**Hand-over after the customer visit: slim robot vacuum and mop**

The customer sells household appliances under its own label. It has a charging dock and an app, but its present robot is too tall for modern sofas. It wants 200,000 robots a year that sweep, vacuum and wet-mop hard floors in one pass, pet hair included.

- **Size:** passes under a 65 mm gap and turns on the spot within a 350 mm circle. No more than 3 kg.
- **Way round the house:** maps the rooms and cleans in rows, at 0.2 m/s or more. Crosses 15 mm door strips and stays off stairs.
- **Furniture:** registers a touch at under 5 N and leaves no marks.
- **Cleaning:** suction of 800 Pa. Sweeps at least 10 mm beyond its own side, for skirting boards. Room for 150 ml of dust and 80 ml of usable water. The user takes both out without turning the robot over.
- **Energy:** the customer's standard 14.4 V lithium-ion supply; 25 W at work, for 1.4 hours.
- **Duty:** one run a day for three years.
- **Dock:** two sprung contacts press up from below, 75 mm apart and about 50 mm behind the robot's leading edge. They give 19 V. The dock sends a 38 kHz infrared beacon.
- **Safety:** IEC 60335-2-2. The customer asks in particular about fire round the battery.

It will sit in the lower middle of the price range, so cost counts in every piece, but it must look tidy in a living room.

We build it in our appliance plant. With our usual suppliers we can call on sheet metal, die casting, machining, plastics and rubber, wire and springs, textiles, painting and plating, motor winding, electronics and final assembly.

---

## What 65 mm leaves

I aim for 57 mm, which leaves 8 mm for rugs and sagging sofas. Height then decides most of the layout.

| Choice | Taken | Alternative, and why it loses |
|---|---|---|
| Plan | Round, about 311 mm | A square body gives better corners, but within a 350 mm turning circle it could be only 247 mm wide (350/√2) |
| Mapping | Camera that looks up through the top | A laser turret some 20 mm high leaves 45 mm for the body, less than the 50 mm tyre |
| Pick-up | Two side brushes and a fixed suction slot | A roller with its housing needs about 46 mm fore and aft, against 11 for the slot. The extra 35 would come out of the 45 mm of dust room |
| Mop | Passive wet cloth behind the wheels | Turning pads need motors and gears where the water lies |

From front to rear lie the caster, battery, slot, dust bin, fan and water tank. The main board lies over the battery. The bin lifts out under a lid, and the tank slides out at the rear.

## Wheels that keep their grip

Caster and cloth also touch the floor, so rigid wheels would hang over every dip. Each gearcase is therefore a swinging arm, with its pivot 35 mm ahead of the axle and 15 mm of drop.

A tension spring (0.8 mm wire, 41 coils) is stretched by 22.3 mm. At 0.555 N/mm plus 2.5 N of initial tension it pulls 14.9 N. At the tyre that gives 14.9 × 17.5/35 = 7.4 N, so the pair carries 15 N of the robot's 24.5 N. I estimate 2 to 3 N on the cloth.

- **Speed:** three spur stages, 12:48, 12:48 and 12:46, give 61:1. The motor's 6,500 rpm becomes 106 rpm, or 0.28 m/s on a 50 mm tyre.
- **Torque:** 2.2 mN m × 61 × 0.7 gives about 0.09 N m, or 7.2 N from both tyres. Cloth drag and rolling need about 2.5 N.
- **Teeth:** the 0.25 N m peak puts 18 N on the last mesh. 18/(3.7 × 0.6 × 0.25) = 32 MPa in the nylon pinion. Moist PA6 yields at about 45 MPa, so short peaks are acceptable at room temperature; stalls in a warm gearcase have to be tested.
- **Bearing:** 9 N at the tyre puts 14 N on the inner bush, 4 mm by 6 mm: 0.6 MPa.

## The 15 mm door strip

The bumper's lower rim is only 1.6 mm thick, with countersunk screws, and clears the floor by 15.7 mm. Behind it the belly's edge rises at 52° and must slide up the strip. With about 6.5 N on the front and friction of 0.2, that takes 6.5 × tan 63° = 13 N. At rest the tyres grip with about 15 × 0.7 = 10.5 N. But pulling presses them down, as the arms' pivots lie 21.5 mm above the floor and 35 mm ahead of the axle: 13 N and 2.5 N of drag add 15.5 × 21.5/35 = 9.5 N. That makes 24.5 N, the whole robot, and 24.5 × 0.7 = 17 N of grip. The front is relieved before it comes to that, so less pull will do. The robot may still stick when it creeps with the cloth on, as both frictions are guesses. That has to be tested, and so has how the tyres follow. If it sticks, the edge must be flattened, which takes room from the bumper's rim. A strip met about 10 to 25° off square catches the lands round the front screws first. They stand almost upright from 13 mm up and must be bevelled. Further off square it catches the upright bosses round the brush hubs, which can't be bevelled away, so the robot must be steered squarely over strips.

## Sweeping and suction

The brush hubs stand 95 mm from the centre line and their bristles reach 76 mm, so they sweep to 171 mm. The body's side is at 156 mm. A flat motor with 53:1 turns each brush at 150 rpm with 0.03 N m, which is 0.4 N at the tips. Pinion and idlers are the same pieces as in the wheels.

The slot narrows to 58 by 9 mm, where two thin ribs divide it and 4 l/s would move at about 8 m/s to carry grit. The 48 mm impeller runs at 15,000 rpm, a tip speed of 38 m/s. The ideal head is 1.2 × 38² = 1,700 Pa, and I expect about half after losses. Its motor is brushless with ball bearings, because brushes would wear fastest at this speed.

## A touch without a mark

Two sprung levers push the bumper out, and their flags stand in light barriers. Each spring gives 0.19 N/mm × 6 mm = 1.15 N at 15 mm from the pivot, and the bumper bears at an effective 13.7 mm. That makes about 2.5 N for both. V-shaped guide slots turn a side blow into rearward travel, so two levers suffice.

The 4 mm of travel cannot stop the robot. It carries ½ × 2.5 × 0.28² = 0.1 J, and the springs take about a ninth of that. A rubber cushion meets the furniture, and infrared eyes should slow the robot beforehand.

## Pieces and how they are made

At 200,000 a year hard tooling pays for nearly every piece. Draft of 0.6° to 1° is the rule, and edges where cavity and core shut on each other lean 3°.

| Pieces | Material | Process | What it asks of the shape |
|---|---|---|---|
| Chassis; battery panel | PC-ABS V0 | Injection moulding | One slide in the chassis, for the water spigot's bore |
| Top shell, bumper, wheel covers, hubs, mop carrier | PC-ABS | Injection moulding | Slides for grilles and eye openings; the carrier's jaws alternate up and down to avoid one |
| Lid, front panel, bin, tank | PC | Injection moulding | Polished or see-through faces, gates on an edge or underneath |
| Wheel gearcases and their lids | PA6-GF30 | Injection moulding | Stiff seats for pins and bushes |
| Fan base and scroll; impeller | PBT-GF30; PA6-GF30 | Injection moulding | Scroll open at its foot |
| Pinions, first idlers, output gears; second idlers | Acetal; PA6 | Injection moulding | Gates outside the thrust faces |
| Tyres; cushion; fill plug | NR; EPDM; silicone | Rubber moulding | Undercuts that strip |
| Axles, caster stem | Stainless steel 304 | Cold heading | Stepped round shapes; the stem's groove is rolled in afterwards |
| Charging pads | Nickel-plated brass | Stamping | Tabs folded over in the chassis |
| Gaskets, felt, flap, cloth | Foam, felt, EPDM, fabric | Die cutting | Flat outlines |

The second and third meshes pair acetal with nylon. The first is acetal on acetal; it has the lightest load and relies on grease.

## Bought parts and wiring

Motors, fan motor, pump, camera, battery, switches, bushes and pins are bought. The pack's four 18650 cells give 14.4 V × 3.5 Ah = 50 Wh. A 5 A fuse protects the supply, and a main switch cuts it off. Most sockets line the main board's edges. Leads to the camera, button, switch and infrared eyes have service loops, so they are plugged in with the top held 90 mm above the chassis.

## Assembly and service

Wheel and brush gearboxes are built first as modules. The chassis takes the caster from below, then the modules, fan, pump and main board from above. The finished top comes down with the bumper, and six screws from below close it. The bumper rim, battery and inlet cover follow from below, then tank and brushes. The bin drops in from above. The battery comes out after two screws. Side brushes and caster pull out by hand, so hair can be cleared.

## Check against the brief

| Target | Verdict |
|---|---|
| 65 mm gap | Met: 57 mm |
| 350 mm turning circle | Met: about 317 mm over the cushion, as it turns about the axle, 2 mm behind the centre; only the soft bristles reach further |
| 3 kg | Met: 2.5 kg |
| 0.2 m/s | Met: 0.28 m/s |
| Mapping, rows | To be tested; the camera needs light, and the model has no lamp. The customer must say whether it has to clean in the dark |
| 15 mm strips | Missed at a slant until the front screws' lands are bevelled and the robot is steered squarely over strips. Straight on to be tested, also at a creep with the cloth on: up to 17 N of grip against a need of 15.5 N at most |
| Stairs | To be tested forwards. Three sensors cover front and sides. Missed in reverse: only the wheel-drop switches react, once a wheel has dropped. Two more cliff sensors must look down through the 12 mm between wheel openings and mop, where a floor rib and a screw of each wheel cover stand in their way. Their seats, their leads and the reversing speed at which they still stop it have to be worked out |
| Touch under 5 N | To be tested. The springs need about 2.5 N straight ahead; friction and slanting blows add to that, and the rear half senses no touch. Will the customer accept that? |
| No marks | To be tested. Edges more than 27 mm above the floor miss the cushion and meet hard plastic; if that marks them, a second cushion must run above the eyes' window |
| 800 Pa | To be tested |
| Pet hair | To be tested; if it hangs on the slot's two ribs, they must go |
| 10 mm beyond the side | Met: 15 mm |
| 150 ml of dust | Met: over 185 ml (45 × 117 × 37 mm, less a bevel) |
| 80 ml of water | Met: 95 ml above the outlet |
| Emptied without turning over | Met: bin upward, tank rearward |
| 14.4 V, 25 W, 1.4 h | Met with new cells: 50/25 = 2 h. Cells of 2.6 Ah would give 37/25 = 1.5 h, and a loss of 7% would end that long before 1,100 runs. The 3.5 Ah cells are dearer, but 70% of their 50 Wh still gives 1.4 h. Even so, 1,100 runs at 35/50 of a charge are 770 full cycles, and such cells are commonly rated for 300 to 500, so the app must call for a second pack halfway, after 550 runs. That is 385 cycles, for which the cells must be rated; ageing to be tested |
| Three years of daily runs | To be tested, the brushed motors above all: they run 1,540 hours, and must give way to brushless ones if they wear out sooner. Missed by the battery, which needs one replacement; the customer has yet to agree to it |
| Dock | Contacts met: 19 mm pads, 75 mm apart, 52 mm behind the leading edge. Homing on the beacon to be tested |
| IEC 60335-2-2 | To be tested. The panel under the battery is of the chassis's V0 grade, which costs a little more, because plain PC-ABS could feed a fire that starts in the cells. Still open: the bay's foam pads have no flame rating, and its 7.6 by 25 mm lead slot opens toward the plain PC-ABS top. The pads need a rated foam, the slot a V0 cover |
| Lower-middle price | Not costed |

Without a roller, pick-up from carpet will be modest, and the cloth must come off before the robot crosses one.

The model that follows still has only three cliff sensors. I won't release it until the two at the rear are in, the front screws' lands are bevelled, and the battery bay has its rated pads and slot cover.

design.py (build123d, millimetres) builds the pieces and their assembly, and ends with product, the parts list, where each made piece names the folder of its shop programs. Its other words: bodies: what moves as one, the first standing still; joins: how the copies of a body hold; joints: a tree, each at 0 in the pose drawn; stops: copies that meet at the end of a range; couples: gears, screws, belts and cables; followers: pushed along until they touch; rolls: how it runs on the floor; springs: their two ends; cables: drawn only; order: each copy with the way it comes from, and how far; show: about six seconds of the product at work; along: threaded on before the wire is fixed; bends: pressed aside as the other moves; limbs: a latch, tab or flap that bends as part of its piece; yearly: how many are made in a year; spec: the ratings, loads, sizes and flows of such a product; drives: what moves each axis. Part 1 of 4:

FILE: design.py
"""Slim robot vacuum and mop with an upward camera. x is to the right, y forward, z up."""

import math
from functools import cache

from build123d import *


def polar(centre, reach, angle):
    return (centre[0] + reach * math.cos(math.radians(angle)), centre[1] + reach * math.sin(math.radians(angle)))


def bearing(a, b):
    return math.degrees(math.atan2(b[1] - a[1], b[0] - a[0]))


def corner(a, to_a, b, to_b, side):
    """The point to_a from a and to_b from b, left (1) or right (-1) of the line from a to b."""
    span = math.dist(a, b)
    return polar(a, to_a, bearing(a, b) + side * math.degrees(math.acos((to_a**2 + span**2 - to_b**2) / (2 * to_a * span))))


def twins(*points):
    return [(side * x, y) for x, y in points for side in (1, -1)]


ORIGIN = (0, 0)

# Moulding
DRAFT, FINE_DRAFT, SHUT_OFF = 1.0, 0.6, 3.0  # The last leans the edges along which cavity and core shut on each other
GATE_ROOM, GATE_DISH = 0.7, 12  # Height and width of the room that the piece opposite leaves a sprue's vestige
WALL, INNER, SKIN, RIB, THIN = 3.5, 3.0, 2.2, 2.0, 1.6
COVE, ROOT_R = INNER / 2, 1.0  # Radii of inside corners: where a wall turns, and where one stands on a floor
PLAY = 0.3
PILOT = {2.2: 1.7, 2.6: 2.0, 2.9: 2.3}
CLEAR = {2.0: 2.3, 2.2: 2.5, 2.6: 2.9, 2.9: 3.3}

# Body and its heights
BODY_R, EDGE_R, HEIGHT = 154, 4.5, 57
RIM_LINE = (148.4, 0.6, 0.3)  # Groove round the top: radius, width, depth
BELLY, LEDGE, SEAT, DECK = 8, 17.5, 20, 54.6
FLOOR, STEP, PANEL_Z = BELLY + WALL, DECK - SKIN, HEIGHT - SKIN
CEILING, LOW_CEILING = DECK - WALL, STEP - WALL
FRONT_R, FRONT_TOP, REAR_R = 143, 34.6, 153
BELLY_SLOPE, RAMP_R = 38, 126
BELLY_SIDE = [(101, 68), (114, 41), (123.5, 19)]
BELLY_WAIST = 127
GAP_AT, GAP_ANGLE, GAP = (135.5, 7), 29, 5
TOWERS = twins((54, 121), (139.5, -18.5), (108, -84))
TOWER_TOP, TOWER_BORE = 40, 7
LAND_X, LAND_R, LAND_Z = (41, 68), 133, 13
LABEL = (25.5, -40, 3.5)
# Floor ribs, each from end to end, and the lip that centres the shell
FLOOR_RIBS = [((48, -101), (48, -47)), ((93, -101), (93, -33)), ((108, -106), (108, -33)), ((27, -84), (48, -84)), ((93, -84), (126, -84)), ((86, -37.5), (146, -37.5)),
              ((93, -59.5), (138, -59.5)), ((64, -20), (85.5, -20)), ((64, -4), (85.5, -4)), ((54, 83), (54, 129)), ((69, 55.5), (114, 55.5))]
RIB_TOP, LIP_TOP, LIP_SPAN = 19.5, 45.8, (-46, -13)

# White top: half width, reach of the corners, corner radius
TOP_FORM, TOP_AT = (135, 143, 100), (0, -1)
SEAM_Y, SEAM = 60, 0.4
CAMERA_AT, CAMERA_FORM, CAMERA_DISH, CAMERA_FACE, LENS_D = (0, SEAM_Y), (25.4, 27.2, 18), 5.2, 3.4, 13
BUTTON_AT, BUTTON_FORM, BUTTON_RIM, BUTTON_TRAVEL = (56, 79), (9.6, 10.5, 6.5), 1.3, 0.3
NOTCH = (18, -141.5, -128)
SHELL_GATE = (0, -70)

# Under the top
HINGE_X, HINGE_Y, HINGE_Z, HINGE_WIDTH, HINGE_PIN, HINGE_SPOKE, LID_OPENS = 92, 68, 52, 24, 4, 4.4, 100
HINGE_FOOT, HINGE_NECK, LUG_R, LUG_L, LID_STOP_Z = (45, 57), (9.8, 14), 12.8, 4, CEILING - 1.5
LUG_OPEN = 180 + math.degrees(math.asin((HINGE_Z - LID_STOP_Z + HINGE_SPOKE / 2) / LUG_R))
LUG_AT = polar(ORIGIN, LUG_R, LUG_OPEN + LID_OPENS)
PANEL_BOSSES, PANEL_BOSS_Z = twins((92, 86), (16, 112)), 48.8
MAGNET_AT, MAGNET_D, MAGNET_H = (0, -116), 6, 2
CAMERA_BOSSES, CAMERA_Z = twins((9.5, SEAM_Y)), 45.2
MOTOR_RELIEF = 0.8
KEY_BOSSES, KEY_BOARD, KEY_Z, KEY_LEAD_Y = [(39.5, 80.5), (58, 69)], (36, 61.5, 65.5, 84), 45.6, 71
SWITCH_AT, SWITCH_SIZE, SWITCH_TRAVEL = (46, 42), (18, 8), 4

# Bumper
BUMPER_Z, BUMPER_TRAVEL, BUMPER_SWAY, FLANGE_Z, FLANGE_LAP = 17.3, 4, (3, 2.5), 52.6, 1.2
RIM_Z, RIM_R, RIM_SCREW_R = BUMPER_Z - THIN, (138.5, 153.2), 149.6  # The rim passes over a 15 mm threshold
RIM_SCREW, RIM_SINK = (2.2, 6.5, 3.8), 4.4  # ISO 7050 ST2.2: diameter, length, head, and the countersink in which it lies flush
RIM_SCREWS = [polar(ORIGIN, RIM_SCREW_R, 90 + a) for a in (-81, -65, -45, -20, 0, 20, 45, 65, 81)]
# Window and cushion: heights, thickness and half span. Both lie in rebates, and the cushion stands 1.6 ahead of the window
WINDOW, CUSHION, REBATE = ((34, 46), 1.6, 89), ((19, 27), 3, 84), 0.6
# Its guides, levers and infrared eyes
GUIDE_POSTS, GUIDE_D, TONGUE = twins((38, 114)), 5, 17
BUMPER_GATE, END_RELIEF = (GUIDE_POSTS[0][0], GUIDE_POSTS[0][1] + 10), 4
EYE_ANGLES, EYE_R, EYE_Z, EYE_BOARD, EYE_LENS_X, EYE_WEB = (10, 73), 148.8, 40, (31, 10, 0.8), 10, (4, 7)
LEVER_AT, LEVER_Z, LEVER_T, LEVER_POST, LEVER_TIP_X, LEVER_TIP_D = (23, 131), 30.5, 3, 5, 40, 4
LEVER_SPRING_X, LEVER_SPRING_Y, LEVER_SPRING_Z, LEVER_SPRING_D = 38, (110, 128), LEVER_Z + 1.2, 5
BARRIER_AT, BARRIER_Z, BARRIER_W = (28.5, 97.5), 27, 6
BARRIER_SEAT_Y, BARRIER_CHEEK, BARRIER_PLAY = BARRIER_AT[1] + 12.5, 2, 0.1
FLAG_AT, FLAG_W, LEVER_OVERRUN = (BARRIER_AT[0], BARRIER_AT[1] + 11), 3, 1.5
FLAG_REST = bearing(LEVER_AT, FLAG_AT) + LEVER_OVERRUN
LEVER_STOP = polar(polar(LEVER_AT, 9, FLAG_REST), FLAG_W, FLAG_REST + 90)

# Underside
CLIFF_SIZE, CLIFF_TOP = (28, 8.6), 26
CLIFFS = [((0, 133.5), 0), ((119.5, 59.5), -65), ((-119.5, 59.5), 245)]
CASTER_AT, CASTER_WELL, CASTER_D, CASTER_ROOF, CASTER_TOP = (0, 104.5), 42, 39, 27, 38
TRAIL, ROLLER_D, ROLLER_L, STEM_D = 8, 17, 19, 4
PAD_AT, PAD_SIZE, PAD_CORNER, PAD_T, PAD_TAB, PAD_FOLD = twins((37.5, 104.5)), 19, 1.5, 0.4, 6, 3
HATCH, HATCH_T, HATCH_SCREWS = (70.5, 42, 84), 2, twins((57.5, 87.5))
HATCH_TONGUE, HATCH_TONGUE_T = (55, 66, 37.5, 47), 1.8
WEDGE = [(57, 54), (49, 37.4)]
WEDGE_Z = 4.5
INLET_OUTLINE = [(70.5, 42), (70.5, 38.5), (56, 13.7)]
INLET_SCREWS, INLET_GATE = twins((57.5, 31), (35.5, 18.5)) + [(0, 18.5)], (56, 24.5)
SLOT, THROAT, THROAT_Z, THROAT_RIBS = (45, 23.5, 34.5), (29, 23.5, 32.5), 19, 16
STRIP_T, STRIP_TIP, STRIP_Z = 1.6, (53.5, 36.5), 1
# Battery bay and main board
BAY, BAY_ROOF, BATTERY = (66.5, 43.5, 81.5), 30.4, (132, 37, 19)
BATTERY_PADS, BATTERY_PAD, PAD_SEAT = twins((42, sum(BAY[1:]) / 2)), (24, 14, 2), BAY_ROOF + 0.8
BATTERY_SOCKET, LEAD_SLOT = (62, 57), (58, 65.6, 52.5, 77.5)
BOARD, BOARD_Z, BOARD_T = (58, 39, 96), 37, 1.6
BOARD_SCREWS = twins((53, 48), (53, 77))
SENSOR_BOARD, LENS_X, SENSOR_LEAD_X, BLADE = (24, 6, 1), 5, -9.2, 1.6
# Sockets on the main board: place, poles, and the way that the mouth faces (None: upward)
FRONT_ROW, SECOND_ROW, REAR_ROW = 92.5, 85.5, 42.5
PLUGS = {"front cliff": ((-10.2, FRONT_ROW), 4, 90), "travel": ((0, FRONT_ROW), 3, 90), "pads": ((10.2, FRONT_ROW), 4, 90), "camera": ((-37, 76.5), 6, None),
         "button": ((-20, REAR_ROW), 4, 270), "speaker": ((-4.5, REAR_ROW), 2, 270), "pump": ((3.5, REAR_ROW), 2, 270), "fan": ((14.5, REAR_ROW + 2), 4, 270),
         "switch": ((27.5, 54), 2, 270), "battery": ((47, 58.5), 3, 0)}
POWER_PLUGS, SOCKET_PEG = ("switch", "battery"), (3, 4.32)  # Molex Micro-Fit 3.0: its peg's diameter, and how far it lies ahead of the pins
SIDES = (("right", 1), ("left", -1))
PLUGS |= {f"{hand} {name}": ((side * x, y), poles, facing) for hand, side in SIDES for name, x, y, poles, facing in (
    ("eye", 21, FRONT_ROW, 5, 90), ("barrier", 31, FRONT_ROW, 3, 90), ("cliff", 40.5, FRONT_ROW, 4, 90), ("brush", 49.5, FRONT_ROW, 2, 90),
    ("wall eye", 22, SECOND_ROW, 5, None), ("drop", 31.5, SECOND_ROW, 2, None), ("wheel", 40, REAR_ROW, 6, 270))}
TRAVEL_SENSOR_AT, TRAVEL_SENSOR = (5.5, 93), (10, 6)

# Wheels
WHEEL_X, WHEEL_Y, WHEEL_D, WHEEL_W = 98, -2, 50, 18
HUB_D, HUB_BEAD, TYRE_STRETCH = 42.4, (0.8, 3), 1.1
TREAD_BLOCKS, TREAD, GROOVE, CROSS_GROOVE = 15, 1.3, 1, 1.5
WHEEL_OPENING = [(87, -31), (125, -31), (125, 39), (105, 39), (105, 29), (87, 29)]

# Gear trains, alike in wheels and brushes
MODULE, LAST_MODULE, SHIFT, BACKLASH = 0.5, 0.6, 0.3, 0.1
PINION, IDLER, WHEEL_TEETH, BRUSH_TEETH = 12, 48, 46, 40
CHAMBER, CASE_FLOOR = 11, 1.8
GEAR_PIN, PIN_BORE, PIN_SEAT, PIN_ROOM, IDLER_HUB, END_FLOAT = 2, 1.985, 1.5, 0.7, 4.7, 0.15
LAYERS = [(0.4, 3.4), (3.7, 6.7), (7.0, 10.7)]
# Gates lie outside the thrust faces, over grooves of the case: radius and diameter of each
IDLER_GATE, WHEEL_GATE = (2.4, 0.9), (5, 1.5)
STAGE = MODULE * (PINION + IDLER) / 2
MOTOR_D, MOTOR_BOSS, MOTOR_HOLES, MOTOR_SHAFT = 24.4, 6.4, 17, 2
PINION_Z = (0.2, 3.5)

# Wheel arm, seen from the side with its pivot as origin
PIVOT_Y, PIVOT_Z, PIVOT_D, CASE_X = 33, 21.5, 3, 110.1
# The arms float: their springs bear 15 N of the weight (11 N at full drop), caster and cloth the rest. Without the cloth they sink 0.3 onto their stops
RISE, DROP = 0.5, 25
ARM_AXLE, ARM_MOTOR = (WHEEL_Y - PIVOT_Y, WHEEL_D / 2 - PIVOT_Z), (2, 15)
ARM_FIRST = polar(ARM_MOTOR, STAGE, 183)
ARM_SECOND = corner(ARM_AXLE, LAST_MODULE * (PINION + WHEEL_TEETH) / 2, ARM_FIRST, STAGE, -1)
ARM_EARS, ARM_EAR_D = [polar(ARM_AXLE, 17.8, 180), polar(ARM_AXLE, 17.8, 78), polar(ARM_SECOND, 16, -28), (6, 9.6)], 5
ARM_MOTOR_SCREWS = [polar(ARM_MOTOR, MOTOR_HOLES / 2, a) for a in (90, 270)]
SPRING_PEG, STOP_PEG, PEG_D, STOP_PEG_D = (4, 17.5), (-7, 9.5), 3.6, 4.6
STOP_AT = polar((PIVOT_Y, PIVOT_Z), math.hypot(*STOP_PEG), bearing(ORIGIN, STOP_PEG) + DROP)
STOP_Z = STOP_AT[1] - STOP_PEG_D / 2
SPRING_X, SPRING_D, ANCHOR_Y = 127.8, 6.2, -23
HOOK_Y = (ANCHOR_Y - 2.5, PIVOT_Y + SPRING_PEG[0] + PEG_D / 2)  # The spring's hooks bear in the anchor's notch and on the far side of the peg
DROP_SWITCH_AT, DROP_SWITCH_TRAVEL, DROP_LUG, DROP_LUG_T = (128.8, STOP_AT[0]), 0.9, (0, -7), 2.4
INNER_BUSH, OUTER_BUSH, BUSH_FLANGE = (4, 7, 6), (3, 6, 3), (8, 1)
AXLE_WHEEL_D, AXLE_GEAR_D = 4.5, 3.5
COVER_IN, COVER_OUT, COVER_SHOULDER = 70.4, 132.8, 48
COVER_OUTLINE = [(85, -33), (COVER_OUT, -33), (COVER_OUT, 43.5), (113.5, 43.5), (113.5, 51), (COVER_IN, 51), (COVER_IN, 14), (85, 14)]
COVER_SCREWS = [(80.5, -20), (110, -37.5), (100, 55.5)]

BRUSH_AT, BRUSH_ANGLE, BRUSH_REACH = (95, 86), 43, 76
DISH_R, DISH_Z, BRUSH_BOSS_R, STAR_R, STAR_Z, ARM_R, TUFT_Z, TUFT_TIP = 29, 12, 15, 12.5, (4.7, 11.8), 26, 6.5, 0.9
TUFT_SLOPE = 12  # Unbent, the tips would lie 5 below the floor
CORE_D, CORE_Z, STALK, BARB, BARB_HALF = 16, 8, 5, 0.6, 0.9
# Their gearboxes, seen from above with the brush's axis as origin
BOX_SECOND = polar(ORIGIN, LAST_MODULE * (PINION + BRUSH_TEETH) / 2, 153.5)
BOX_FIRST = polar(BOX_SECOND, STAGE, 130.5)
BOX_MOTOR = polar(BOX_FIRST, STAGE, -79)
BOX_EARS, BOX_EAR_D = [polar(ORIGIN, 16.4, -75), polar(BOX_SECOND, 16.4, -89), polar(BOX_FIRST, 16.4, 190)], 5.8
BOX_LID_SCREWS = [polar(ORIGIN, 15.4, -20), polar(BOX_FIRST, 15.4, 215)]
BOX_MOTOR_SCREWS = [polar(BOX_MOTOR, MOTOR_HOLES / 2, a) for a in (70, 250)]
BOX_TOP, BOX_PAD, SHAFT_D, SHAFT_Z, CATCH_Z = SEAT + CASE_FLOOR + CHAMBER, 3.6, 10, 11, 19

# Air path
WELL, WELL_TOP, WELL_R = (62, -45, 21), 24, 6
THROAT_TOP, THROAT_REAR, THROAT_SCREWS = 36, 25.6, twins((37, 29))
BIN_TOP, BIN_GAP = 51.8, 1.5
BIN_INLET, BIN_OUTLET = (27, 25, 33), (24, 15, 23)
BIN_HINGE, KNUCKLE_BORE, KNUCKLE_D, BIN_KNUCKLE, LID_KNUCKLE, BIN_OPENS, SEAL_ROOM = (-46.6, BIN_TOP), 1.99, 4.4, (47, 54), (40, 46.7), 110, 1.4
CLASP, CLASP_Z, CLASP_OPENS, NIB_HALF, NIB_Z = (6, 20.5, 21.8), 40, 9, 2.5, (43, 46.2)
FILTER_Y, FILTER_T, FILTER_HALF, FILTER_STEP, FILTER_RIM, FILTER_Z = -36.5, 8, 58, 1.4, 3.2, (FLOOR + INNER, BIN_TOP - 2.6)
FILTER_TAB = (10, 8, 1.6)
GRIP_Y, GRIP_W, GRIP_Z, FINGER = -14, 26, 37, 20
BIN_GATE = (0, GRIP_Y)
FAN_AT, PLENUM_R, EYE_D, IMPELLER_D, BLADES = (0, -82), 25, 26, 48, 11
FAN_Z, FAN_T, FAN_TOP, FAN_BOARD_Z = 26, 2.2, 41, 46
SCROLL_AT, SCROLL_R, OUTLET_Y, OUTLET_X, FAN_FOAM = (1.5, 2), 28.5, 6, -40, 3
FAN_SLEEVE, FAN_SEAT = 4.8, FAN_Z + 2 * FAN_T
FAN_EARS, FAN_MOTOR_SCREWS = [(37, -4), (-33, -9), (33.5, 22)], twins((16, 0))
DUCT_Y = (FAN_AT[1] + OUTLET_Y - FAN_T - PLAY, FAN_AT[1] + SCROLL_AT[1] + SCROLL_R + FAN_T + PLAY)
MOUTH_Y, FLARE_X = (-76, -43), (-70, -100)
DUCT_SCREWS = [(-62, DUCT_Y[0] - 4.5), (-132, MOUTH_Y[1] + 5.5)]
GRILLE_SLOTS, GRILLE_PITCH, GRILLE_W, GRILLE_Z, GRILLE_X = 6, 4.7, 3.2, (22.5, 38.5), 128
# The speaker stands behind the right-hand grille
SPEAKER_D, SPEAKER_T, SPEAKER_DEPTH = 23, 3, 5.4
SPEAKER_X, SPEAKER_AT = 129, (sum(MOUTH_Y) / 2, RIB_TOP + SPEAKER_D / 2 + 0.1)

# Tank and mop
RECESS_X, RECESS_Y, RECESS_R = 92.5, -103.5, 39.5
TANK_Z, TANK_T, TANK_R = (7.7, 35), 2.6, 152.9
TANK_Y, TANK_TOP = RECESS_Y - 2, TANK_Z[1] + TANK_T
LEAD_ANGLE, RAIL_END, FLARE_Y = 30, -114.5, -116.5  # Lead-ins of the tank and its bay
LATCH_Y, LATCH_SIZE, LATCH_TRAVEL, LATCH_SPRING_D = -143, (20, 7.4), 3.2, 4.4
TOOTH, KEEPER_Y = (7, -146.5, -140.5), -147.5
LATCH_COVER, LATCH_SCREWS = (25, -147, -137.6), twins((15.5, -142))
CARRIER_Z, CARRIER_T, CARRIER_Y, CARRIER_REAR = 3, 2.9, -43, -137
HEM_X, HEM_Y, HEM_W, CLOTH_T, BINDING = 84, -28, 13, 3, 4
KEDER_AT, KEDER_D, KEDER_SLOT, JAWS, JAW_PITCH = (-32.6, 5.35), 2.4, 1, 11, 14.6
# Water path
VALVE_X, VALVE_Z, VALVE_D, SPIGOT_D, HOSE_D = 74, 15, 7, 4, 3
FILL_AT, FILL_D, FILL_TAB, SCOOP_AT, SCOOP_D = (-46, -124), 13, (-58, -121), (-68, -119), 14
NOZZLES, NOZZLE_TOP = twins((48, -93)), 25
PUMP_AT, PUMP_Z, PUMP_PORT, PUMP_PITCH = (VALVE_X, -57.5), 19, 26, 5
PUMP_SCREWS = [(PUMP_AT[0] + x, PUMP_AT[1]) for x in (12, -12)]
HOOK_TAPES, HOOK_TAPE = twins((70, -112), (112, -57)), (40, 16)


# Sketches and features


def discs(d, *points):
    with BuildSketch() as s:
        with Locations(*points):
            Circle(d / 2)
    return s.sketch


def ring(inner, outer, *points):
    return discs(outer, *points) - discs(inner, *points)


def outline(points, r=0):
    with BuildSketch() as s:
        Polygon(*points, align=None)
        if r:
            fillet(s.vertices(), r)
    return s.sketch


def rect(x0, x1, y0, y1, r=0):
    return outline([(x0, y0), (x1, y0), (x1, y1), (x0, y1)], r)


def band(half, y0, y1, r=0):
    """A rectangle that lies evenly about the centre line."""
    return rect(-half, half, y0, y1, r)


def tiles(size, *points, r=0, angle=0):
    with BuildSketch() as s:
        with Locations(*points):
            RectangleRounded(*size, r, rotation=angle) if r else Rectangle(*size, rotation=angle)
    return s.sketch


def slot(a, b, width):
    with BuildSketch() as s:
        with Locations(((a[0] + b[0]) / 2, (a[1] + b[1]) / 2)):
            SlotCenterToCenter(math.dist(a, b), width, rotation=bearing(a, b))
    return s.sketch


def whole(points):
    """All corners of an outline, from those of its right half."""
    return points + [(-x, y) for x, y in reversed(points)]


def even(points, r=0):
    return outline(whole(points), r)


def both(sketch):
    with BuildSketch() as s:
        add(sketch)
        mirror(about=Plane.YZ)
    return s.sketch


def grown(points, by):
    """The outline through the points, which run anticlockwise, moved outward."""
    corners = []
    for a, b, c in zip(points[-1:] + points, points, points[1:] + points[:1]):
        turn = (bearing(b, c) - bearing(a, b) + 180) % 360 - 180
        corners.append(polar(b, by / math.cos(math.radians(turn / 2)), bearing(a, b) + turn / 2 - 90))
    return outline(corners)


def swayed(r, *points):
    """The room that a round post needs in the bumper: a V, which turns a blow from the side into travel to the rear, and centres the bumper again."""
    with BuildSketch() as s:
        with Locations(*points):
            Polygon(ORIGIN, *whole([BUMPER_SWAY, (BUMPER_SWAY[0], BUMPER_TRAVEL)]), align=None)
        offset(amount=r)
    return s.sketch


def sector(a0, a1, reach=400):
    return outline([ORIGIN] + [polar(ORIGIN, reach, a0 + (a1 - a0) * k / 4) for k in range(5)])


def squircle(form, centre, more=0):
    """A square of four flat arcs and four round corners."""
    half, reach, r = (size + more for size in form)
    c = (reach - r) / math.sqrt(2)
    short = half - c - r
    flat_r = r + (c * c + short * short) / (2 * short)
    joint = polar((0, half - flat_r), flat_r, bearing((0, half - flat_r), (c, c)))
    with BuildSketch() as s:
        with BuildLine():
            for turn in range(0, 360, 90):
                at = lambda p: polar(centre, math.hypot(*p), bearing(ORIGIN, p) + turn)
                ThreePointArc(at(joint[::-1]), at(polar(ORIGIN, reach, 45)), at(joint))
                ThreePointArc(at(joint), at((0, half)), at((-joint[0], joint[1])))
        make_face()
    return s.sketch


def prism(sketch, z0, z1, taper=0, true_at=None, on=Plane.XY):
    """The sketch extruded from z0 to z1. It narrows toward z1 by the draft angle, and has its true size at z0 or true_at."""
    way, solids = on.z_dir * math.copysign(1, z1 - z0), []
    for face in sketch.faces():
        with BuildPart(mode=Mode.PRIVATE) as body:
            extrude(on.offset(z0) * face, abs(z1 - z0), dir=way)
            if taper:
                sides = [f for f in body.faces() if abs(f.normal_at().dot(way)) < 0.5]
                draft(sides, Plane(on.offset(z0 if true_at is None else true_at).origin, z_dir=way), taper)
        solids += body.solids()
    return solids


def pad(*words, **more):
    add(prism(*words, **more))


def pocket(*words, **more):
    add(prism(*words, **more), mode=Mode.SUBTRACT)


def rounded(solids, r, z):
    """The solids, with their edges at the height z rounded."""
    with BuildPart(mode=Mode.PRIVATE) as body:
        add(solids)
        fillet(level_edges(body, z), r)
    return list(body.solids())


def coved(walls, z, r, way=1):
    """The walls from the height z up (1) or down (-1), with a cove round their roots."""
    with BuildPart(mode=Mode.PRIVATE) as body:
        add(walls)
        pad(discs(4 * BODY_R, ORIGIN), z - way, z)
        fillet(level_edges(body, z).sort_by(SortBy.LENGTH)[:-1], r)
        split(bisect_by=Plane.XY.offset(z), keep=Keep.TOP if way > 0 else Keep.BOTTOM)
    return list(body.solids())


def level_edges(body, z):
    return body.edges().filter_by(lambda edge: all(abs(edge.position_at(t).Z - z) < 0.001 for t in (0, 0.5, 1)))


def turned(profile, at=ORIGIN):
    """A body of revolution about an upright axis, from a sketch or from points (r, z)."""
    with BuildPart(mode=Mode.PRIVATE) as body:
        revolve(Pos(*at) * (Plane.XZ * (outline(profile) if isinstance(profile, list) else profile)), Axis((*at, 0), (0, 0, 1)))
    return body.part


def lead_in(d, z, way, at=ORIGIN):
    """Chamfers the mouth of a bore that runs up (1) or down (-1) from z."""
    add(turned([(0, z), (d / 2 + PLAY, z), (d / 2 - PLAY, z + way * 2 * PLAY), (0, z + way * 2 * PLAY)], at), mode=Mode.SUBTRACT)


def mirrored(part):
    with BuildPart() as left:
        add(part)
        mirror(about=Plane.YZ, mode=Mode.REPLACE)
    return left.part


def shifted(origin, points):
    return [(origin[0] + x, origin[1] + y) for x, y in points]


def lean(height, angle=DRAFT):
    return height * math.tan(math.radians(angle))


def tip_r(module, teeth):
    return module * (teeth / 2 + 1 + (SHIFT if teeth == PINION else -SHIFT))


@cache
def gear(module, teeth):
    """An involute spur gear, 20 degrees, with a tooth on +x. Pinions are shifted out, wheels in."""
    shift, pressure = SHIFT if teeth == PINION else -SHIFT, math.radians(20)
    pitch, tip = module * teeth / 2, tip_r(module, teeth)
    base, root = pitch * math.cos(pressure), tip - 2.25 * module
    involute = lambda a: math.tan(a) - a
    thick = module * (math.pi / 2 + 2 * shift * math.tan(pressure)) - BACKLASH / 2
    half = lambda r: math.degrees(thick / (2 * pitch) + involute(pressure) - involute(math.acos(min(base / r, 1))))
    foot = max(base, root)
    at = lambda r, side, k=0: polar(ORIGIN, r, 360 * k / teeth + side * half(r))
    with BuildLine() as tooth:
        for side in (-1, 1):
            ThreePointArc(at(foot, side), at((foot + tip) / 2, side), at(tip, side))
        Line(at(tip, -1), at(tip, 1))
        gap = [at(foot, 1), at(root, 1), at(root, -1, 1), at(foot, -1, 1)]
        Polyline(*(gap if foot > root else gap[1:3]))
    with BuildSketch() as s:
        make_face([edge.rotate(Axis.Z, 360 * k / teeth) for k in range(teeth) for edge in tooth.edges()])
    return s.sketch


# Outlines that several pieces share


def gap_y(x, back=0):
    return GAP_AT[1] - back - lean(x - GAP_AT[0], GAP_ANGLE)


def behind_gap(back):
    """All that lies behind the slanted ends of the bumper."""
    return even([(170, -170), (170, gap_y(170, back)), (110, gap_y(110, back))])


def side_profile(z0, inset=0):
    """Half section of the drum that shell and bumper share: a drafted side and a round edge."""
    top = DECK - inset
    edge = (BODY_R - inset - lean(top - SEAT), top)
    with BuildSketch() as s:
        Polygon((0, z0), (BODY_R - inset - lean(z0 - SEAT), z0), edge, (0, top), align=None)
        fillet(s.vertices().sort_by_distance((*edge, 0))[0], EDGE_R - inset)
    return s.sketch


def rim_line():
    r, width, depth = RIM_LINE
    return prism(ring(2 * r - width, 2 * r + width, ORIGIN), DECK - depth, DECK)


def belly_outline():
    spread = lean(LEDGE - BELLY, BELLY_SLOPE)
    back = GAP + spread / math.cos(math.radians(GAP_ANGLE))
    waist = (BELLY_WAIST, gap_y(BELLY_WAIST, back))
    front = discs(2 * RAMP_R, ORIGIN) & band(170, BELLY_SIDE[0][1], 170) & even([BELLY_SIDE[0], polar(BELLY_SIDE[0], 100, 116)])
    return front + even([waist] + BELLY_SIDE[::-1]) + (discs(2 * (REAR_R - spread), ORIGIN) & even([(170, -170), (170, gap_y(170, back)), waist]))


def recess_outline(more=0):
    """The bay of the tank, round the back of the fan."""
    return band(RECESS_X + more, -170, RECESS_Y + more) - discs(2 * (RECESS_R - more), FAN_AT)


def well_outline(more=0):
    return band(WELL[0] + more, WELL[1] - more, WELL[2] + more, WELL_R + more)


def plenum_outline(more=0):
    return band(PLENUM_R + more, FAN_AT[1], WELL[1] - 1) + discs(2 * (PLENUM_R + more), FAN_AT)


def duct_plan(wall, start):
    """The exhaust, from the fan's outlet at x = start; it widens toward the grille."""
    side = lambda k, way: [(x, y[k] + way * wall) for x, y in ((start, DUCT_Y), (FLARE_X[0], DUCT_Y), (FLARE_X[1], MOUTH_Y), (-170, MOUTH_Y))]
    return outline(side(1, -1) + side(0, 1)[::-1])


def hatch_outline(more=0):
    ears = [slot((x, HATCH[2] - 5), (x, y), 9 + 2 * more) for x, y in HATCH_SCREWS]
    return band(HATCH[0] + more, HATCH[1] - more, HATCH[2] + more) + ears - discs(2 * (DISH_R - more), *twins(BRUSH_AT))


def inlet_outline(more=0):
    return grown(whole(INLET_OUTLINE[::-1]), more)


def cliff_outlines(more=0):
    return Sketch() + [tiles([size + 2 * more for size in CLIFF_SIZE], at, r=3 + more, angle=angle) for at, angle in CLIFFS]


# Chassis and bottom covers


@cache
def belly():
    return prism(belly_outline(), BELLY, LEDGE, -BELLY_SLOPE)


def rib(sketch, top, taper=FINE_DRAFT):
    """A wall or boss that rises from the chassis's floor, true to size at its top."""
    return prism(sketch, FLOOR - 1, top, taper, top)


def bores(d, points, z0, z1):
    return prism(discs(d, *points), z0, z1)


def speaker_fork():
    """Cheeks on either side of the speaker's rim."""
    return tiles((THIN, RIB - 0.2), *[(SPEAKER_X - SPEAKER_T / 2 + side * (SPEAKER_T + THIN + 0.3) / 2, SPEAKER_AT[0]) for side in (1, -1)])


def spigot_bore(out=1):
    return prism(discs(SPIGOT_D, (VALVE_X, VALVE_Z)), -RECESS_Y + out, -RECESS_Y - WALL - 1, on=Plane.XZ)


def funnel(z0, z1, more=0):
    """The suction slot narrows, so that the air rises fast enough to carry grit: 4 litres a second at 7.5 m/s."""
    with BuildPart(mode=Mode.PRIVATE) as room:
        loft([Pos(0, 0, z) * band(half + more, rear, front + more).face() for z, (half, rear, front) in ((z0, SLOT), (z1, THROAT))], ruled=True)
    return room.part

def make_chassis():
    brushes, levers, barriers = twins(BRUSH_AT), twins(LEVER_AT), twins(BARRIER_AT)
    box_screws, fan_screws, low_screws = twins(*shifted(BRUSH_AT, BOX_EARS)), shifted(FAN_AT, FAN_EARS), twins(*COVER_SCREWS) + DUCT_SCREWS
    root, rebate, tank_rail, caster_roof, anchor_top = FLOOR - 1, BELLY + HATCH_T, TANK_Z[1] - 0.2, CASTER_ROOF + INNER, PIVOT_Z + SPRING_PEG[1] + 3
    bay_top, duct_floor, lip_r = BAY_ROOF + SKIN, duct_plan(INNER, OUTLET_X + 2), BODY_R - WALL - 0.6
    at_pivot = lambda x0, x1: rect(x0, x1, PIVOT_Y - 3, PIVOT_Y + 3)
    with BuildPart() as chassis:
        # Tray with its ramp, and the wall behind the bumper
        add(belly())
        pad(discs(2 * FRONT_R, ORIGIN) + (discs(2 * REAR_R, ORIGIN) & behind_gap(GAP)), LEDGE, SEAT, DRAFT)
        pocket(belly_outline(), FLOOR, SEAT + 1, -BELLY_SLOPE, BELLY + WALL / math.sin(math.radians(BELLY_SLOPE)))
        pad(ring(2 * (FRONT_R - INNER), 2 * FRONT_R, ORIGIN) & band(170, -8, 170), root, FRONT_TOP, DRAFT, LEDGE)
        with BuildPart():
            toe = FRONT_R - INNER - ROOT_R + 0.1
            add(turned(rect(toe, FRONT_R, SEAT, SEAT + ROOT_R) - discs(2 * ROOT_R, (toe, SEAT + ROOT_R))))
            add(prism((discs(2 * FRONT_R - INNER, ORIGIN) & band(170, GAP_AT[1], 170)) - both(grown(COVER_OUTLINE, 2 * PLAY)), SEAT, SEAT + 2), mode=Mode.INTERSECT)
        pocket(both(sector(33, 62)), FRONT_TOP + 1, SEAT, DRAFT)
        pocket(both(rect(16, 50, 125, 150) + sector(18, 24)), FRONT_TOP + 1, BARRIER_Z - 2, DRAFT)

        # Backs of the pockets in the underside
        pad(band(HATCH[0] + WALL, INLET_OUTLINE[2][1] - WALL, HATCH[2] + WALL, 3) - well_outline(1), root, rebate + WALL)
        add([turned([(0, root), (DISH_R + 4, root), (BRUSH_BOSS_R + 1, DISH_Z + WALL), (BRUSH_BOSS_R + 0.9, DISH_Z + 4.5), (0, DISH_Z + 4.5)], at) for at in brushes] + rib(band(20, 118, 137), SEAT))
        bay_back = rounded(prism(band(BAY[0] + WALL, BAY[1] - INNER, BAY[2] + INNER, 4), root, bay_top, FINE_DRAFT, BAY_ROOF - 10), 1.5 * SKIN, bay_top)
        add(bay_back)
        add(coved(bay_back, rebate + WALL, ROOT_R))
        add(coved(rounded(prism(discs(CASTER_WELL + 2 * INNER, CASTER_AT), root, caster_roof, DRAFT), COVE + INNER, caster_roof), FLOOR, COVE))
        add(coved(prism(discs(TOWER_BORE + 4.6, *TOWERS), root, TOWER_TOP, FINE_DRAFT), FLOOR, COVE))

        # Bin well, throat, plenum with its sill, exhaust and tank bay
        air_walls = well_outline(INNER) + plenum_outline(INNER) + band(THROAT[0] + INNER, WELL[2], THROAT[2] + INNER)
        add(coved(prism(air_walls - well_outline() - plenum_outline() - band(PLENUM_R, WELL[1] - 2, 0), root, WELL_TOP, DRAFT, FLOOR), FLOOR, ROOT_R))
        add(funnel(rebate + WALL, THROAT_Z + 2, INNER - PLAY))
        add(coved(prism((well_outline(INNER) - well_outline()) & band(PLENUM_R + 1, FAN_AT[1], 0), root, BIN_OUTLET[1], DRAFT, FLOOR), FLOOR, ROOT_R))
        with BuildSketch(mode=Mode.PRIVATE) as duct:
            add((duct_plan(0, OUTLET_X + 1) - duct_floor) & discs(2 * REAR_R - 2, ORIGIN))
            fillet([v for v in duct.vertices() if round(v.X) in FLARE_X], 10)
        add(coved(rib(duct.sketch, SEAT), FLOOR, ROOT_R))
        add(coved(prism((recess_outline(WALL) - recess_outline(-1)) & discs(2 * REAR_R - 1, ORIGIN), root, tank_rail, FINE_DRAFT, LEDGE), FLOOR, COVE))
        add(rib(rect(OUTLET_X, OUTLET_X + FAN_T, DUCT_Y[0] - PLAY, DUCT_Y[1] + PLAY), FAN_Z - PLAY) + rib(rect(OUTLET_X + PLAY, OUTLET_X + FAN_T - PLAY, DUCT_Y[1] - 1, WELL[1] - 1), WELL_TOP - 0.5)
            + prism(both(rect(RECESS_X + 0.4, RECESS_X + RIB, TANK_Y, RECESS_Y + RIB)), tank_rail, TANK_TOP))

        ramp = outline([(RAIL_END, tank_rail), (RAIL_END - 10, tank_rail), (RAIL_END - 10, tank_rail - lean(10, LEAD_ANGLE))])
        for side in (1, -1):
            pocket(ramp, side * (RECESS_X - 2), side * (RECESS_X + WALL + 1), on=Plane.YZ)

        # Seats of the wheel modules: curb, drop stop, saddles and end stops of the pivot pin, spring anchor
        seat = grown(WHEEL_OPENING, RIB) + (grown(COVER_OUTLINE, 0.1) - grown(COVER_OUTLINE, -THIN)) + rect(126, COVER_OUT - 1, STOP_AT[0] - 10, WHEEL_OPENING[2][1] + RIB)
        buttress = rect(SPRING_X - 0.98, SPRING_X + 0.98, ANCHOR_Y - 1, ANCHOR_Y + 12)
        add(rib(both(seat + rect(BAY[0] + 1, COVER_IN, BAY[1] - 2, COVER_OUTLINE[4][1]) + rect(SPRING_X - 1, SPRING_X + 1, COVER_OUTLINE[0][1], ANCHOR_Y)), SEAT) + rib(both(buttress), anchor_top - 9))
        saddles = at_pivot(103.2, 104.9) + at_pivot(125.1, 126.8) - band(170, PIVOT_Y - PIVOT_D / 2, PIVOT_Y + PIVOT_D / 2)
        anchor = rect(SPRING_X - 1, SPRING_X + 1, ANCHOR_Y - 7.5, ANCHOR_Y - 0.04)
        add(prism(both(rect(125.2, 127, STOP_AT[0] - 4, STOP_AT[0] + 4)), SEAT, STOP_Z, FINE_DRAFT) + prism(both(saddles), SEAT, PIVOT_Z) + rib(both(anchor), anchor_top)
            + rib(both(at_pivot(COVER_IN - 1.7, COVER_IN - 0.1) + at_pivot(COVER_OUT + 0.1, COVER_OUT + 1.7)), PIVOT_Z + 1.4))

        # Bosses, lever posts, the levers' rest stops, spring cradles and drip nozzles
        spring_x, spring_y, spring_r = LEVER_SPRING_X, LEVER_SPRING_Y[0], LEVER_SPRING_D / 2 + 0.4
        cradle = rect(spring_x - spring_r - 1.2, spring_x + spring_r + 1.2, spring_y - THIN, spring_y + 4.5) - rect(spring_x - spring_r, spring_x + spring_r, spring_y - 0.04, spring_y + 5)
        shelf = rect(spring_x - 0.8, spring_x + 0.8, spring_y - 1, spring_y + 5)
        add(rib(both(shelf), LEVER_SPRING_Z - LEVER_SPRING_D / 2 - 0.1) + rib(both(slot(LEVER_AT, LEVER_STOP, THIN)), LEVER_Z - 1) + rib(discs(FLAG_W, *twins(LEVER_STOP)), LEVER_Z + LEVER_T))
        bosses = [(5.4, low_screws + box_screws, SEAT), (7, fan_screws, FAN_Z - 1.5), (4.8, THROAT_SCREWS, WELL_TOP), (5, PUMP_SCREWS, PUMP_Z), (4.8, barriers, BARRIER_Z),
                  (4.8, INLET_SCREWS, 17), (5.6, HATCH_SCREWS, 19), (3.4, NOZZLES, NOZZLE_TOP), (LEVER_POST + 1, levers, LEVER_Z - 0.1)]
        add([solid for d, points, top in bosses for solid in rib(discs(d, *points), top)] + rib(both(cradle), LEVER_Z + 4.5)
            + rib(tiles((3.6, 3), *[(x, WELL[2] - 0.5) for x, y in INLET_SCREWS if y < WELL[2]]), 17))
        pad(discs(FAN_SLEEVE, *fan_screws), FAN_Z - 1.5, FAN_SEAT, FINE_DRAFT)
        add(prism(discs(5, *BOARD_SCREWS), BAY_ROOF + 1, BOARD_Z, DRAFT) + prism(discs(STEM_D + 4.4, CASTER_AT), caster_roof - 1, CASTER_TOP, DRAFT)
            + prism(tiles([size + 3 for size in TRAVEL_SENSOR], TRAVEL_SENSOR_AT), caster_roof - 1, caster_roof + 2.8) + bores(LEVER_POST, levers, LEVER_Z - 0.1, LEVER_Z + LEVER_T + 0.2))

        # A notched rib from the caster's well to each spring cradle keeps the light barrier in line with its flag
        with BuildPart():
            add(rib(both(rect(CASTER_WELL / 2, spring_x - spring_r - THIN / 2, BARRIER_SEAT_Y - RIB / 2, BARRIER_SEAT_Y + RIB / 2)), BARRIER_Z + BARRIER_CHEEK))
            pocket(tiles((BARRIER_W + 2 * BARRIER_PLAY, 2 * RIB), *twins((BARRIER_AT[0], BARRIER_SEAT_Y))), BARRIER_Z + BARRIER_CHEEK, BARRIER_Z, SHUT_OFF, BARRIER_Z)

        # Floor ribs, the lip inside the shell, and the speaker's cradle
        add(rib(both(Sketch() + [slot(a, b, RIB) for a, b in FLOOR_RIBS]) - duct_floor, RIB_TOP))
        pad((ring(2 * (lip_r - WALL), 2 * lip_r, ORIGIN) & both(sector(*LIP_SPAN))) - band(170, MOUTH_Y[0] - 1.5, MOUTH_Y[1] + 1.5), root, LIP_TOP, DRAFT, SEAT)
        add(rib(tiles((SPEAKER_T - 0.6, SPEAKER_D + 3.6), (SPEAKER_X - SPEAKER_T / 2, SPEAKER_AT[0])), SPEAKER_AT[1] - 1))
        pocket(discs(SPEAKER_D + 0.1, SPEAKER_AT), SPEAKER_X - 5, SPEAKER_X + 2, on=Plane.YZ)
        add(rib(speaker_fork(), SPEAKER_AT[1] - SPEAKER_D / 2 + 2.6))

        # Underside: ramp, brush dishes, cliff window bay, rebates and wells
        with BuildPart(mode=Mode.SUBTRACT):
            pad(band(170, -170, 170), 0, LEDGE)
            add(belly(), mode=Mode.SUBTRACT)
        pad(discs(2 * BRUSH_BOSS_R, *brushes), LEDGE, DISH_Z, DRAFT)
        pad(both(rect(*LAND_X, 110, LAND_R)) & ring(2 * RAMP_R, 2 * LAND_R, ORIGIN), LEDGE, LAND_Z, 3)
        bay = recess_outline() + even([(RECESS_X + lean(10, LEAD_ANGLE), FLARE_Y - 10), (RECESS_X, FLARE_Y)]) - discs(2 * RECESS_R, FAN_AT)
        dishes = [turned([(0, BELLY - 1), (DISH_R, BELLY - 1), (DISH_R, BELLY), (BRUSH_BOSS_R + 1, DISH_Z), (0, DISH_Z)], at) for at in brushes]
        add(dishes + prism(band(17.5, 120.5, 140), BELLY - 1, LEDGE, DRAFT) + prism(discs(TOWER_BORE, *TOWERS), BELLY - 1, TOWER_TOP - WALL, FINE_DRAFT, BELLY)
            + prism(both(outline(WHEEL_OPENING, 2)), BELLY - 1, SEAT, FINE_DRAFT, SEAT) + prism(bay, BELLY - 1, LEDGE, FINE_DRAFT, LEDGE), mode=Mode.SUBTRACT)
        add(bores(2 * STAR_R + 1.6, brushes, DISH_Z - 1, DISH_Z + 2) + prism(discs(2 * STAR_R, *brushes), SEAT + 1, DISH_Z + 4.5, DRAFT)
            + prism(hatch_outline(0.2) + inlet_outline(0.2), BELLY - 1, rebate) + prism(band(*LABEL, 1.5), BELLY - 1, BELLY + 0.3)
            + prism(tiles((25.5, 27.5), *PAD_AT, r=4) - tiles((22, 24), *PAD_AT, r=2.2), BELLY - 1, BELLY + 0.7) + prism(bay, TANK_TOP + 1, LEDGE, FINE_DRAFT, LEDGE), mode=Mode.SUBTRACT)
        pocket(recess_outline(), BELLY - 1, BELLY + 2, LEAD_ANGLE, BELLY + 2)
        add(rounded(prism(band(*BAY, 2), rebate - 1, BAY_ROOF, FINE_DRAFT, BAY_ROOF - 10), SKIN / 2, BAY_ROOF)
            + rounded(prism(discs(CASTER_WELL, CASTER_AT), BELLY - 1, CASTER_ROOF, DRAFT, BELLY), COVE, CASTER_ROOF)
            + prism(band(*THROAT), THROAT_Z, WELL_TOP, DRAFT) + [funnel(rebate, THROAT_Z)], mode=Mode.SUBTRACT)
        pad(tiles((THIN, SLOT[2] - SLOT[1] + 1), *twins((THROAT_RIBS, sum(SLOT[1:]) / 2))), WELL_TOP, rebate + 2, FINE_DRAFT)
        pocket(strip_outline(1.8), rebate - 1, rebate + 0.9)
        pocket(discs(GATE_DISH, BIN_GATE), FLOOR, FLOOR - GATE_ROOM, 60)  # Dish under the bin's gate
        pocket(discs(GATE_DISH / 2, INLET_GATE), rebate, rebate + GATE_ROOM, 30)  # Dish over the inlet frame's gate
        pocket(tiles([size + 2 * PLAY for size in BATTERY_PAD[:2]], *BATTERY_PADS, r=2), BAY_ROOF - 1, PAD_SEAT)
        pocket(both(rect(HATCH_TONGUE[0] - PLAY, HATCH_TONGUE[1] + PLAY, HATCH_TONGUE[2] - PLAY, BAY[1] + 3)), rebate - 1, rebate + HATCH_TONGUE_T + 0.2)

        # Holes
        pad_slots = tiles((1.2, PAD_TAB + 0.4), *[(x + side * (PAD_SIZE / 2 + 0.5), y) for x, y in PAD_AT for side in (1, -1)])
        holes = [(SHAFT_D + 4.2, brushes, DISH_Z, SEAT), (CLEAR[2.9], TOWERS, CASTER_ROOF, TOWER_TOP), (STEM_D + 0.15, [CASTER_AT], CASTER_ROOF, CASTER_TOP),
                 (1.5, NOZZLES, BELLY, NOZZLE_TOP), (1.4, twins(*shifted(DROP_SWITCH_AT, [(0, 3), (0, -3)])), SEAT, SEAT - 1.4),
                 (PILOT[2.6], low_screws, SEAT, SEAT - 8), (PILOT[2.6], box_screws, SEAT, SEAT - 6.3), (PILOT[2.6], fan_screws, FAN_SEAT, FLOOR + 1), (PILOT[2.6], HATCH_SCREWS, rebate, 17.8),
                 (PILOT[2.2], INLET_SCREWS, rebate, 16), (PILOT[2.2], THROAT_SCREWS, WELL_TOP, WELL_TOP - 6), (PILOT[2.2], PUMP_SCREWS, PUMP_Z, FLOOR),
                 (PILOT[2.2], twins(*shifted(DROP_SWITCH_AT, [DROP_LUG])), SEAT, SEAT - 4.7), (PILOT[2.2], barriers, BARRIER_Z, SEAT),
                 (PILOT[2.2], levers, LEVER_Z + LEVER_T + 1, LEVER_Z - 4), (PILOT[2.2], BOARD_SCREWS, BOARD_Z, BAY_ROOF + 1.1)]
        add([solid for hole in holes for solid in bores(*hole)] + spigot_bore() + prism(cliff_outlines(0.1), LEDGE, SEAT + 1) + prism(pad_slots, BELLY, FLOOR) + prism(rect(*LEAD_SLOT, 1.5), BAY_ROOF - 1, bay_top)
            + prism(tiles(TRAVEL_SENSOR, TRAVEL_SENSOR_AT), caster_roof, caster_roof + 4) + prism(tiles([size - 2 for size in TRAVEL_SENSOR], TRAVEL_SENSOR_AT), CASTER_ROOF, caster_roof)
            + prism(both(rect(SPRING_X - 2, SPRING_X + 2, HOOK_Y[0] - 1.5, HOOK_Y[0])), anchor_top, anchor_top - 3), mode=Mode.SUBTRACT)
    return chassis.part


def wedge(lift=0):
    """The lip that leads air and dirt down toward the slot."""
    (front_x, front_y), (rear_x, rear_y) = WEDGE
    with BuildPart(mode=Mode.PRIVATE) as lip:
        pad(even([(rear_x - lift, rear_y + lift), (front_x - lift, front_y)], 2.5 - lift / 2), BELLY + lift, WEDGE_Z, 8, BELLY)
        pocket(outline([(rear_y, WEDGE_Z + lift), (front_y, BELLY + lift), (front_y, 0), (rear_y, 0)]), -60, 60, on=Plane.YZ)
    return lip.part


def make_battery_panel():
    top = BELLY + HATCH_T
    with BuildPart() as panel:
        pad(hatch_outline() - discs(CASTER_WELL, CASTER_AT) + even([WEDGE[1], WEDGE[0]], 2.5), BELLY, top)
        add(wedge())
        add(wedge(HATCH_T), mode=Mode.SUBTRACT)
        # Ribs that bear the battery, and two tongues that hook over the inlet frame
        pad(tiles((1.2, 24), *twins((20, 68), (50, 68))), top, top + 0.8)
        pad(both(rect(*HATCH_TONGUE, 1)), top, top + HATCH_TONGUE_T)
        pocket(discs(CLEAR[2.6], *HATCH_SCREWS), BELLY, top)
        pocket(discs(5.4, *HATCH_SCREWS), BELLY, BELLY + 0.8)
    return panel.part


def make_battery_pad():
    """Squeezed by 30%, it keeps the pack from rattling."""
    return gasket(tiles(BATTERY_PAD[:2], ORIGIN, r=2), BATTERY_PAD[2])


def strip_outline(more=0):
    """The inlet strip, along the slot's rear edge and out to its two wings."""
    heel, slant = SLOT[:2], bearing(SLOT[:2], STRIP_TIP)
    back = STRIP_T + more
    return even([polar(heel, back / math.cos(math.radians(slant / 2)), slant / 2 - 90), polar(STRIP_TIP, back, slant - 90), STRIP_TIP, heel])


def make_inlet_frame():
    top = BELLY + HATCH_T
    with BuildPart() as frame:
        pad(inlet_outline() - band(170, HATCH[1] - 0.2, 170), BELLY, top)
        pocket(strip_outline(0.05) + even([(SLOT[0], SLOT[1]), STRIP_TIP]) + grown(whole(WEDGE[::-1]), 0.2) + band(WEDGE[1][0] + 0.4, STRIP_TIP[1] - 1, 50), BELLY, top)
        pocket(discs(CLEAR[2.2], *INLET_SCREWS), BELLY, top)
        pocket(discs(4.6, *INLET_SCREWS), BELLY, BELLY + 0.9)
    return frame.part


def make_inlet_strip():
    top = BELLY + HATCH_T
    with BuildPart() as strip:
        pad(strip_outline(), top, STRIP_Z, DRAFT)
        pocket(outline([(SLOT[1] + 0.5, STRIP_Z), (STRIP_TIP[1] + 1, BELLY - 1), (STRIP_TIP[1] + 1, 0), (SLOT[1] + 0.5, 0)]), -60, 60, on=Plane.YZ)
        # Flange, clamped between frame and chassis
        pad(strip_outline(1.6), top, top + 0.9)
    return strip.part


def make_charging_pad(folded=True):
    """Its tabs go up through the floor and are folded over it."""
    half, r = PAD_SIZE / 2, PAD_T
    rise = FLOOR - BELLY + 2 * PAD_T
    with BuildPart() as contact:
        pad(tiles((PAD_SIZE, PAD_SIZE), ORIGIN, r=PAD_CORNER), 0, PAD_T)
        with BuildSketch(Plane.YZ):
            with Locations((half, r + PAD_T)):
                add(ring(2 * r, 2 * (r + PAD_T), ORIGIN) & rect(0, 2, -2, 0))
            if folded:
                add(rect(half + r, half + r + PAD_T, r + PAD_T, rise - r - PAD_T))
                with Locations((half, rise - r - PAD_T)):
                    add(ring(2 * r, 2 * (r + PAD_T), ORIGIN) & rect(0, 2, 0, 2))
                add(rect(half - PAD_FOLD, half, rise - PAD_T, rise))
            else:
                add(rect(half + r, half + r + PAD_T, r + PAD_T, rise - r - PAD_T + math.pi / 2 * (r + PAD_T / 2) + PAD_FOLD))
            mirror(about=Plane.YZ)
        extrude(amount=PAD_TAB / 2, both=True)
    return contact.part


CLIFF_PANE, CLIFF_BOARD_Z = LEDGE + 1.4, 22.5


def make_cliff_window():
    length, width = CLIFF_SIZE
    with BuildPart() as window:
        pad(tiles(CLIFF_SIZE, ORIGIN, r=3), LEDGE, SEAT)
        pad(tiles(CLIFF_SIZE, ORIGIN, r=3), SEAT, CLIFF_TOP, FINE_DRAFT)
        pad(tiles((length - 12, width + 1.4), ORIGIN), SEAT, SEAT + 1.2)
        pocket(tiles((length - 2.4, width - 2.4), ORIGIN, r=1), CLIFF_TOP, CLIFF_PANE, FINE_DRAFT, CLIFF_BOARD_Z)
        pocket(tiles((7.5, 4), *twins((LENS_X, 0)), r=1), LEDGE, LEDGE + 0.3)
        pocket(tiles((BLADE + 0.1, SENSOR_BOARD[1] - 0.1), ORIGIN), LEDGE, CLIFF_PANE)
    return window.part


def make_sensor_hood():
    """Opaque. Emitter and receiver each have a chamber and an aperture, and its blade parts the window's pane between them."""
    length, width, _ = SENSOR_BOARD
    with BuildPart() as hood:
        pad(tiles((length + 0.2, width), ORIGIN, r=1), CLIFF_BOARD_Z, CLIFF_PANE, FINE_DRAFT)
        pad(tiles((BLADE, width - 0.2), ORIGIN), CLIFF_PANE, LEDGE)
        pocket(both(rect(BLADE / 2, length / 2 - 0.8, 1.25 - width / 2, width / 2 - 1.25, 0.4)), CLIFF_BOARD_Z, CLIFF_BOARD_Z - 1.8)
        pocket(discs(3.4, *twins((LENS_X, 0))), CLIFF_PANE, CLIFF_BOARD_Z)
    return hood.part


# Top shell, lid and front panel


def raised_deck(more=0):
    """The part of the deck that the bumper's flange does not slide over."""
    half = TONGUE / 2 + BUMPER_SWAY[0] + PLAY - more
    tongues = [rect(x - half, x + half, y - 15 + more, 170) for x, y in GUIDE_POSTS]
    return squircle(TOP_FORM, (TOP_AT[0], TOP_AT[1] - BUMPER_SWAY[1]), more - FLANGE_LAP - BUMPER_SWAY[0]) - tongues


def bumper_room():
    return prism(discs(2 * FRONT_R, ORIGIN), SEAT - 5, FRONT_TOP, SHUT_OFF, FRONT_TOP)


def tank_mouth():
    return prism(band(RECESS_X + WALL + 1.5, -170, -110), SEAT - 5, TANK_TOP + PLAY, SHUT_OFF, (SEAT + TANK_TOP) / 2)


def throat_mouth():
    return prism(band(BIN_INLET[0] + 0.5, WELL[2] - 2, WELL[2] + 6), WELL_TOP - 1, THROAT_TOP - RIB, DRAFT)


def well_room():
    return prism(well_outline(), DECK + 1, WELL_TOP, DRAFT, FLOOR)


def grille():
    middle = sum(MOUTH_Y) / 2
    slots = [(middle + GRILLE_PITCH * (k - (GRILLE_SLOTS - 1) / 2), sum(GRILLE_Z) / 2) for k in range(GRILLE_SLOTS)]
    return tiles((GRILLE_W, GRILLE_Z[1] - GRILLE_Z[0]), *slots, r=0.6)


def hinge_plan(more, y0, y1):
    return both(rect(HINGE_X - HINGE_WIDTH / 2 - more, HINGE_X + HINGE_WIDTH / 2 + more, y0, y1))


def hinge_slots():
    """The arms swing through these; their lugs are let in at the front."""
    lug_y, room = HINGE_Y + LUG_AT[0], HINGE_SPOKE / 2 + PLAY
    plan = hinge_plan(PLAY, HINGE_FOOT[0] - 2, lug_y) + hinge_plan(LUG_L + PLAY, lug_y - room, lug_y + room) + hinge_plan(2, HINGE_FOOT[0] - 2, HINGE_FOOT[0] + 6)
    return prism(plan, HINGE_Z - 5, DECK, SHUT_OFF, DECK)


def cover_crown(more=0):
    """The high part of the wheel cover, over tyre, motor and gears."""
    return grown([(85, -33), (125.5, -33), (125.5, 31), (113.5, 43), (113.5, 45.6), (COVER_IN, 45.6), (COVER_IN, 14), (85, 14)], more - 0.4)
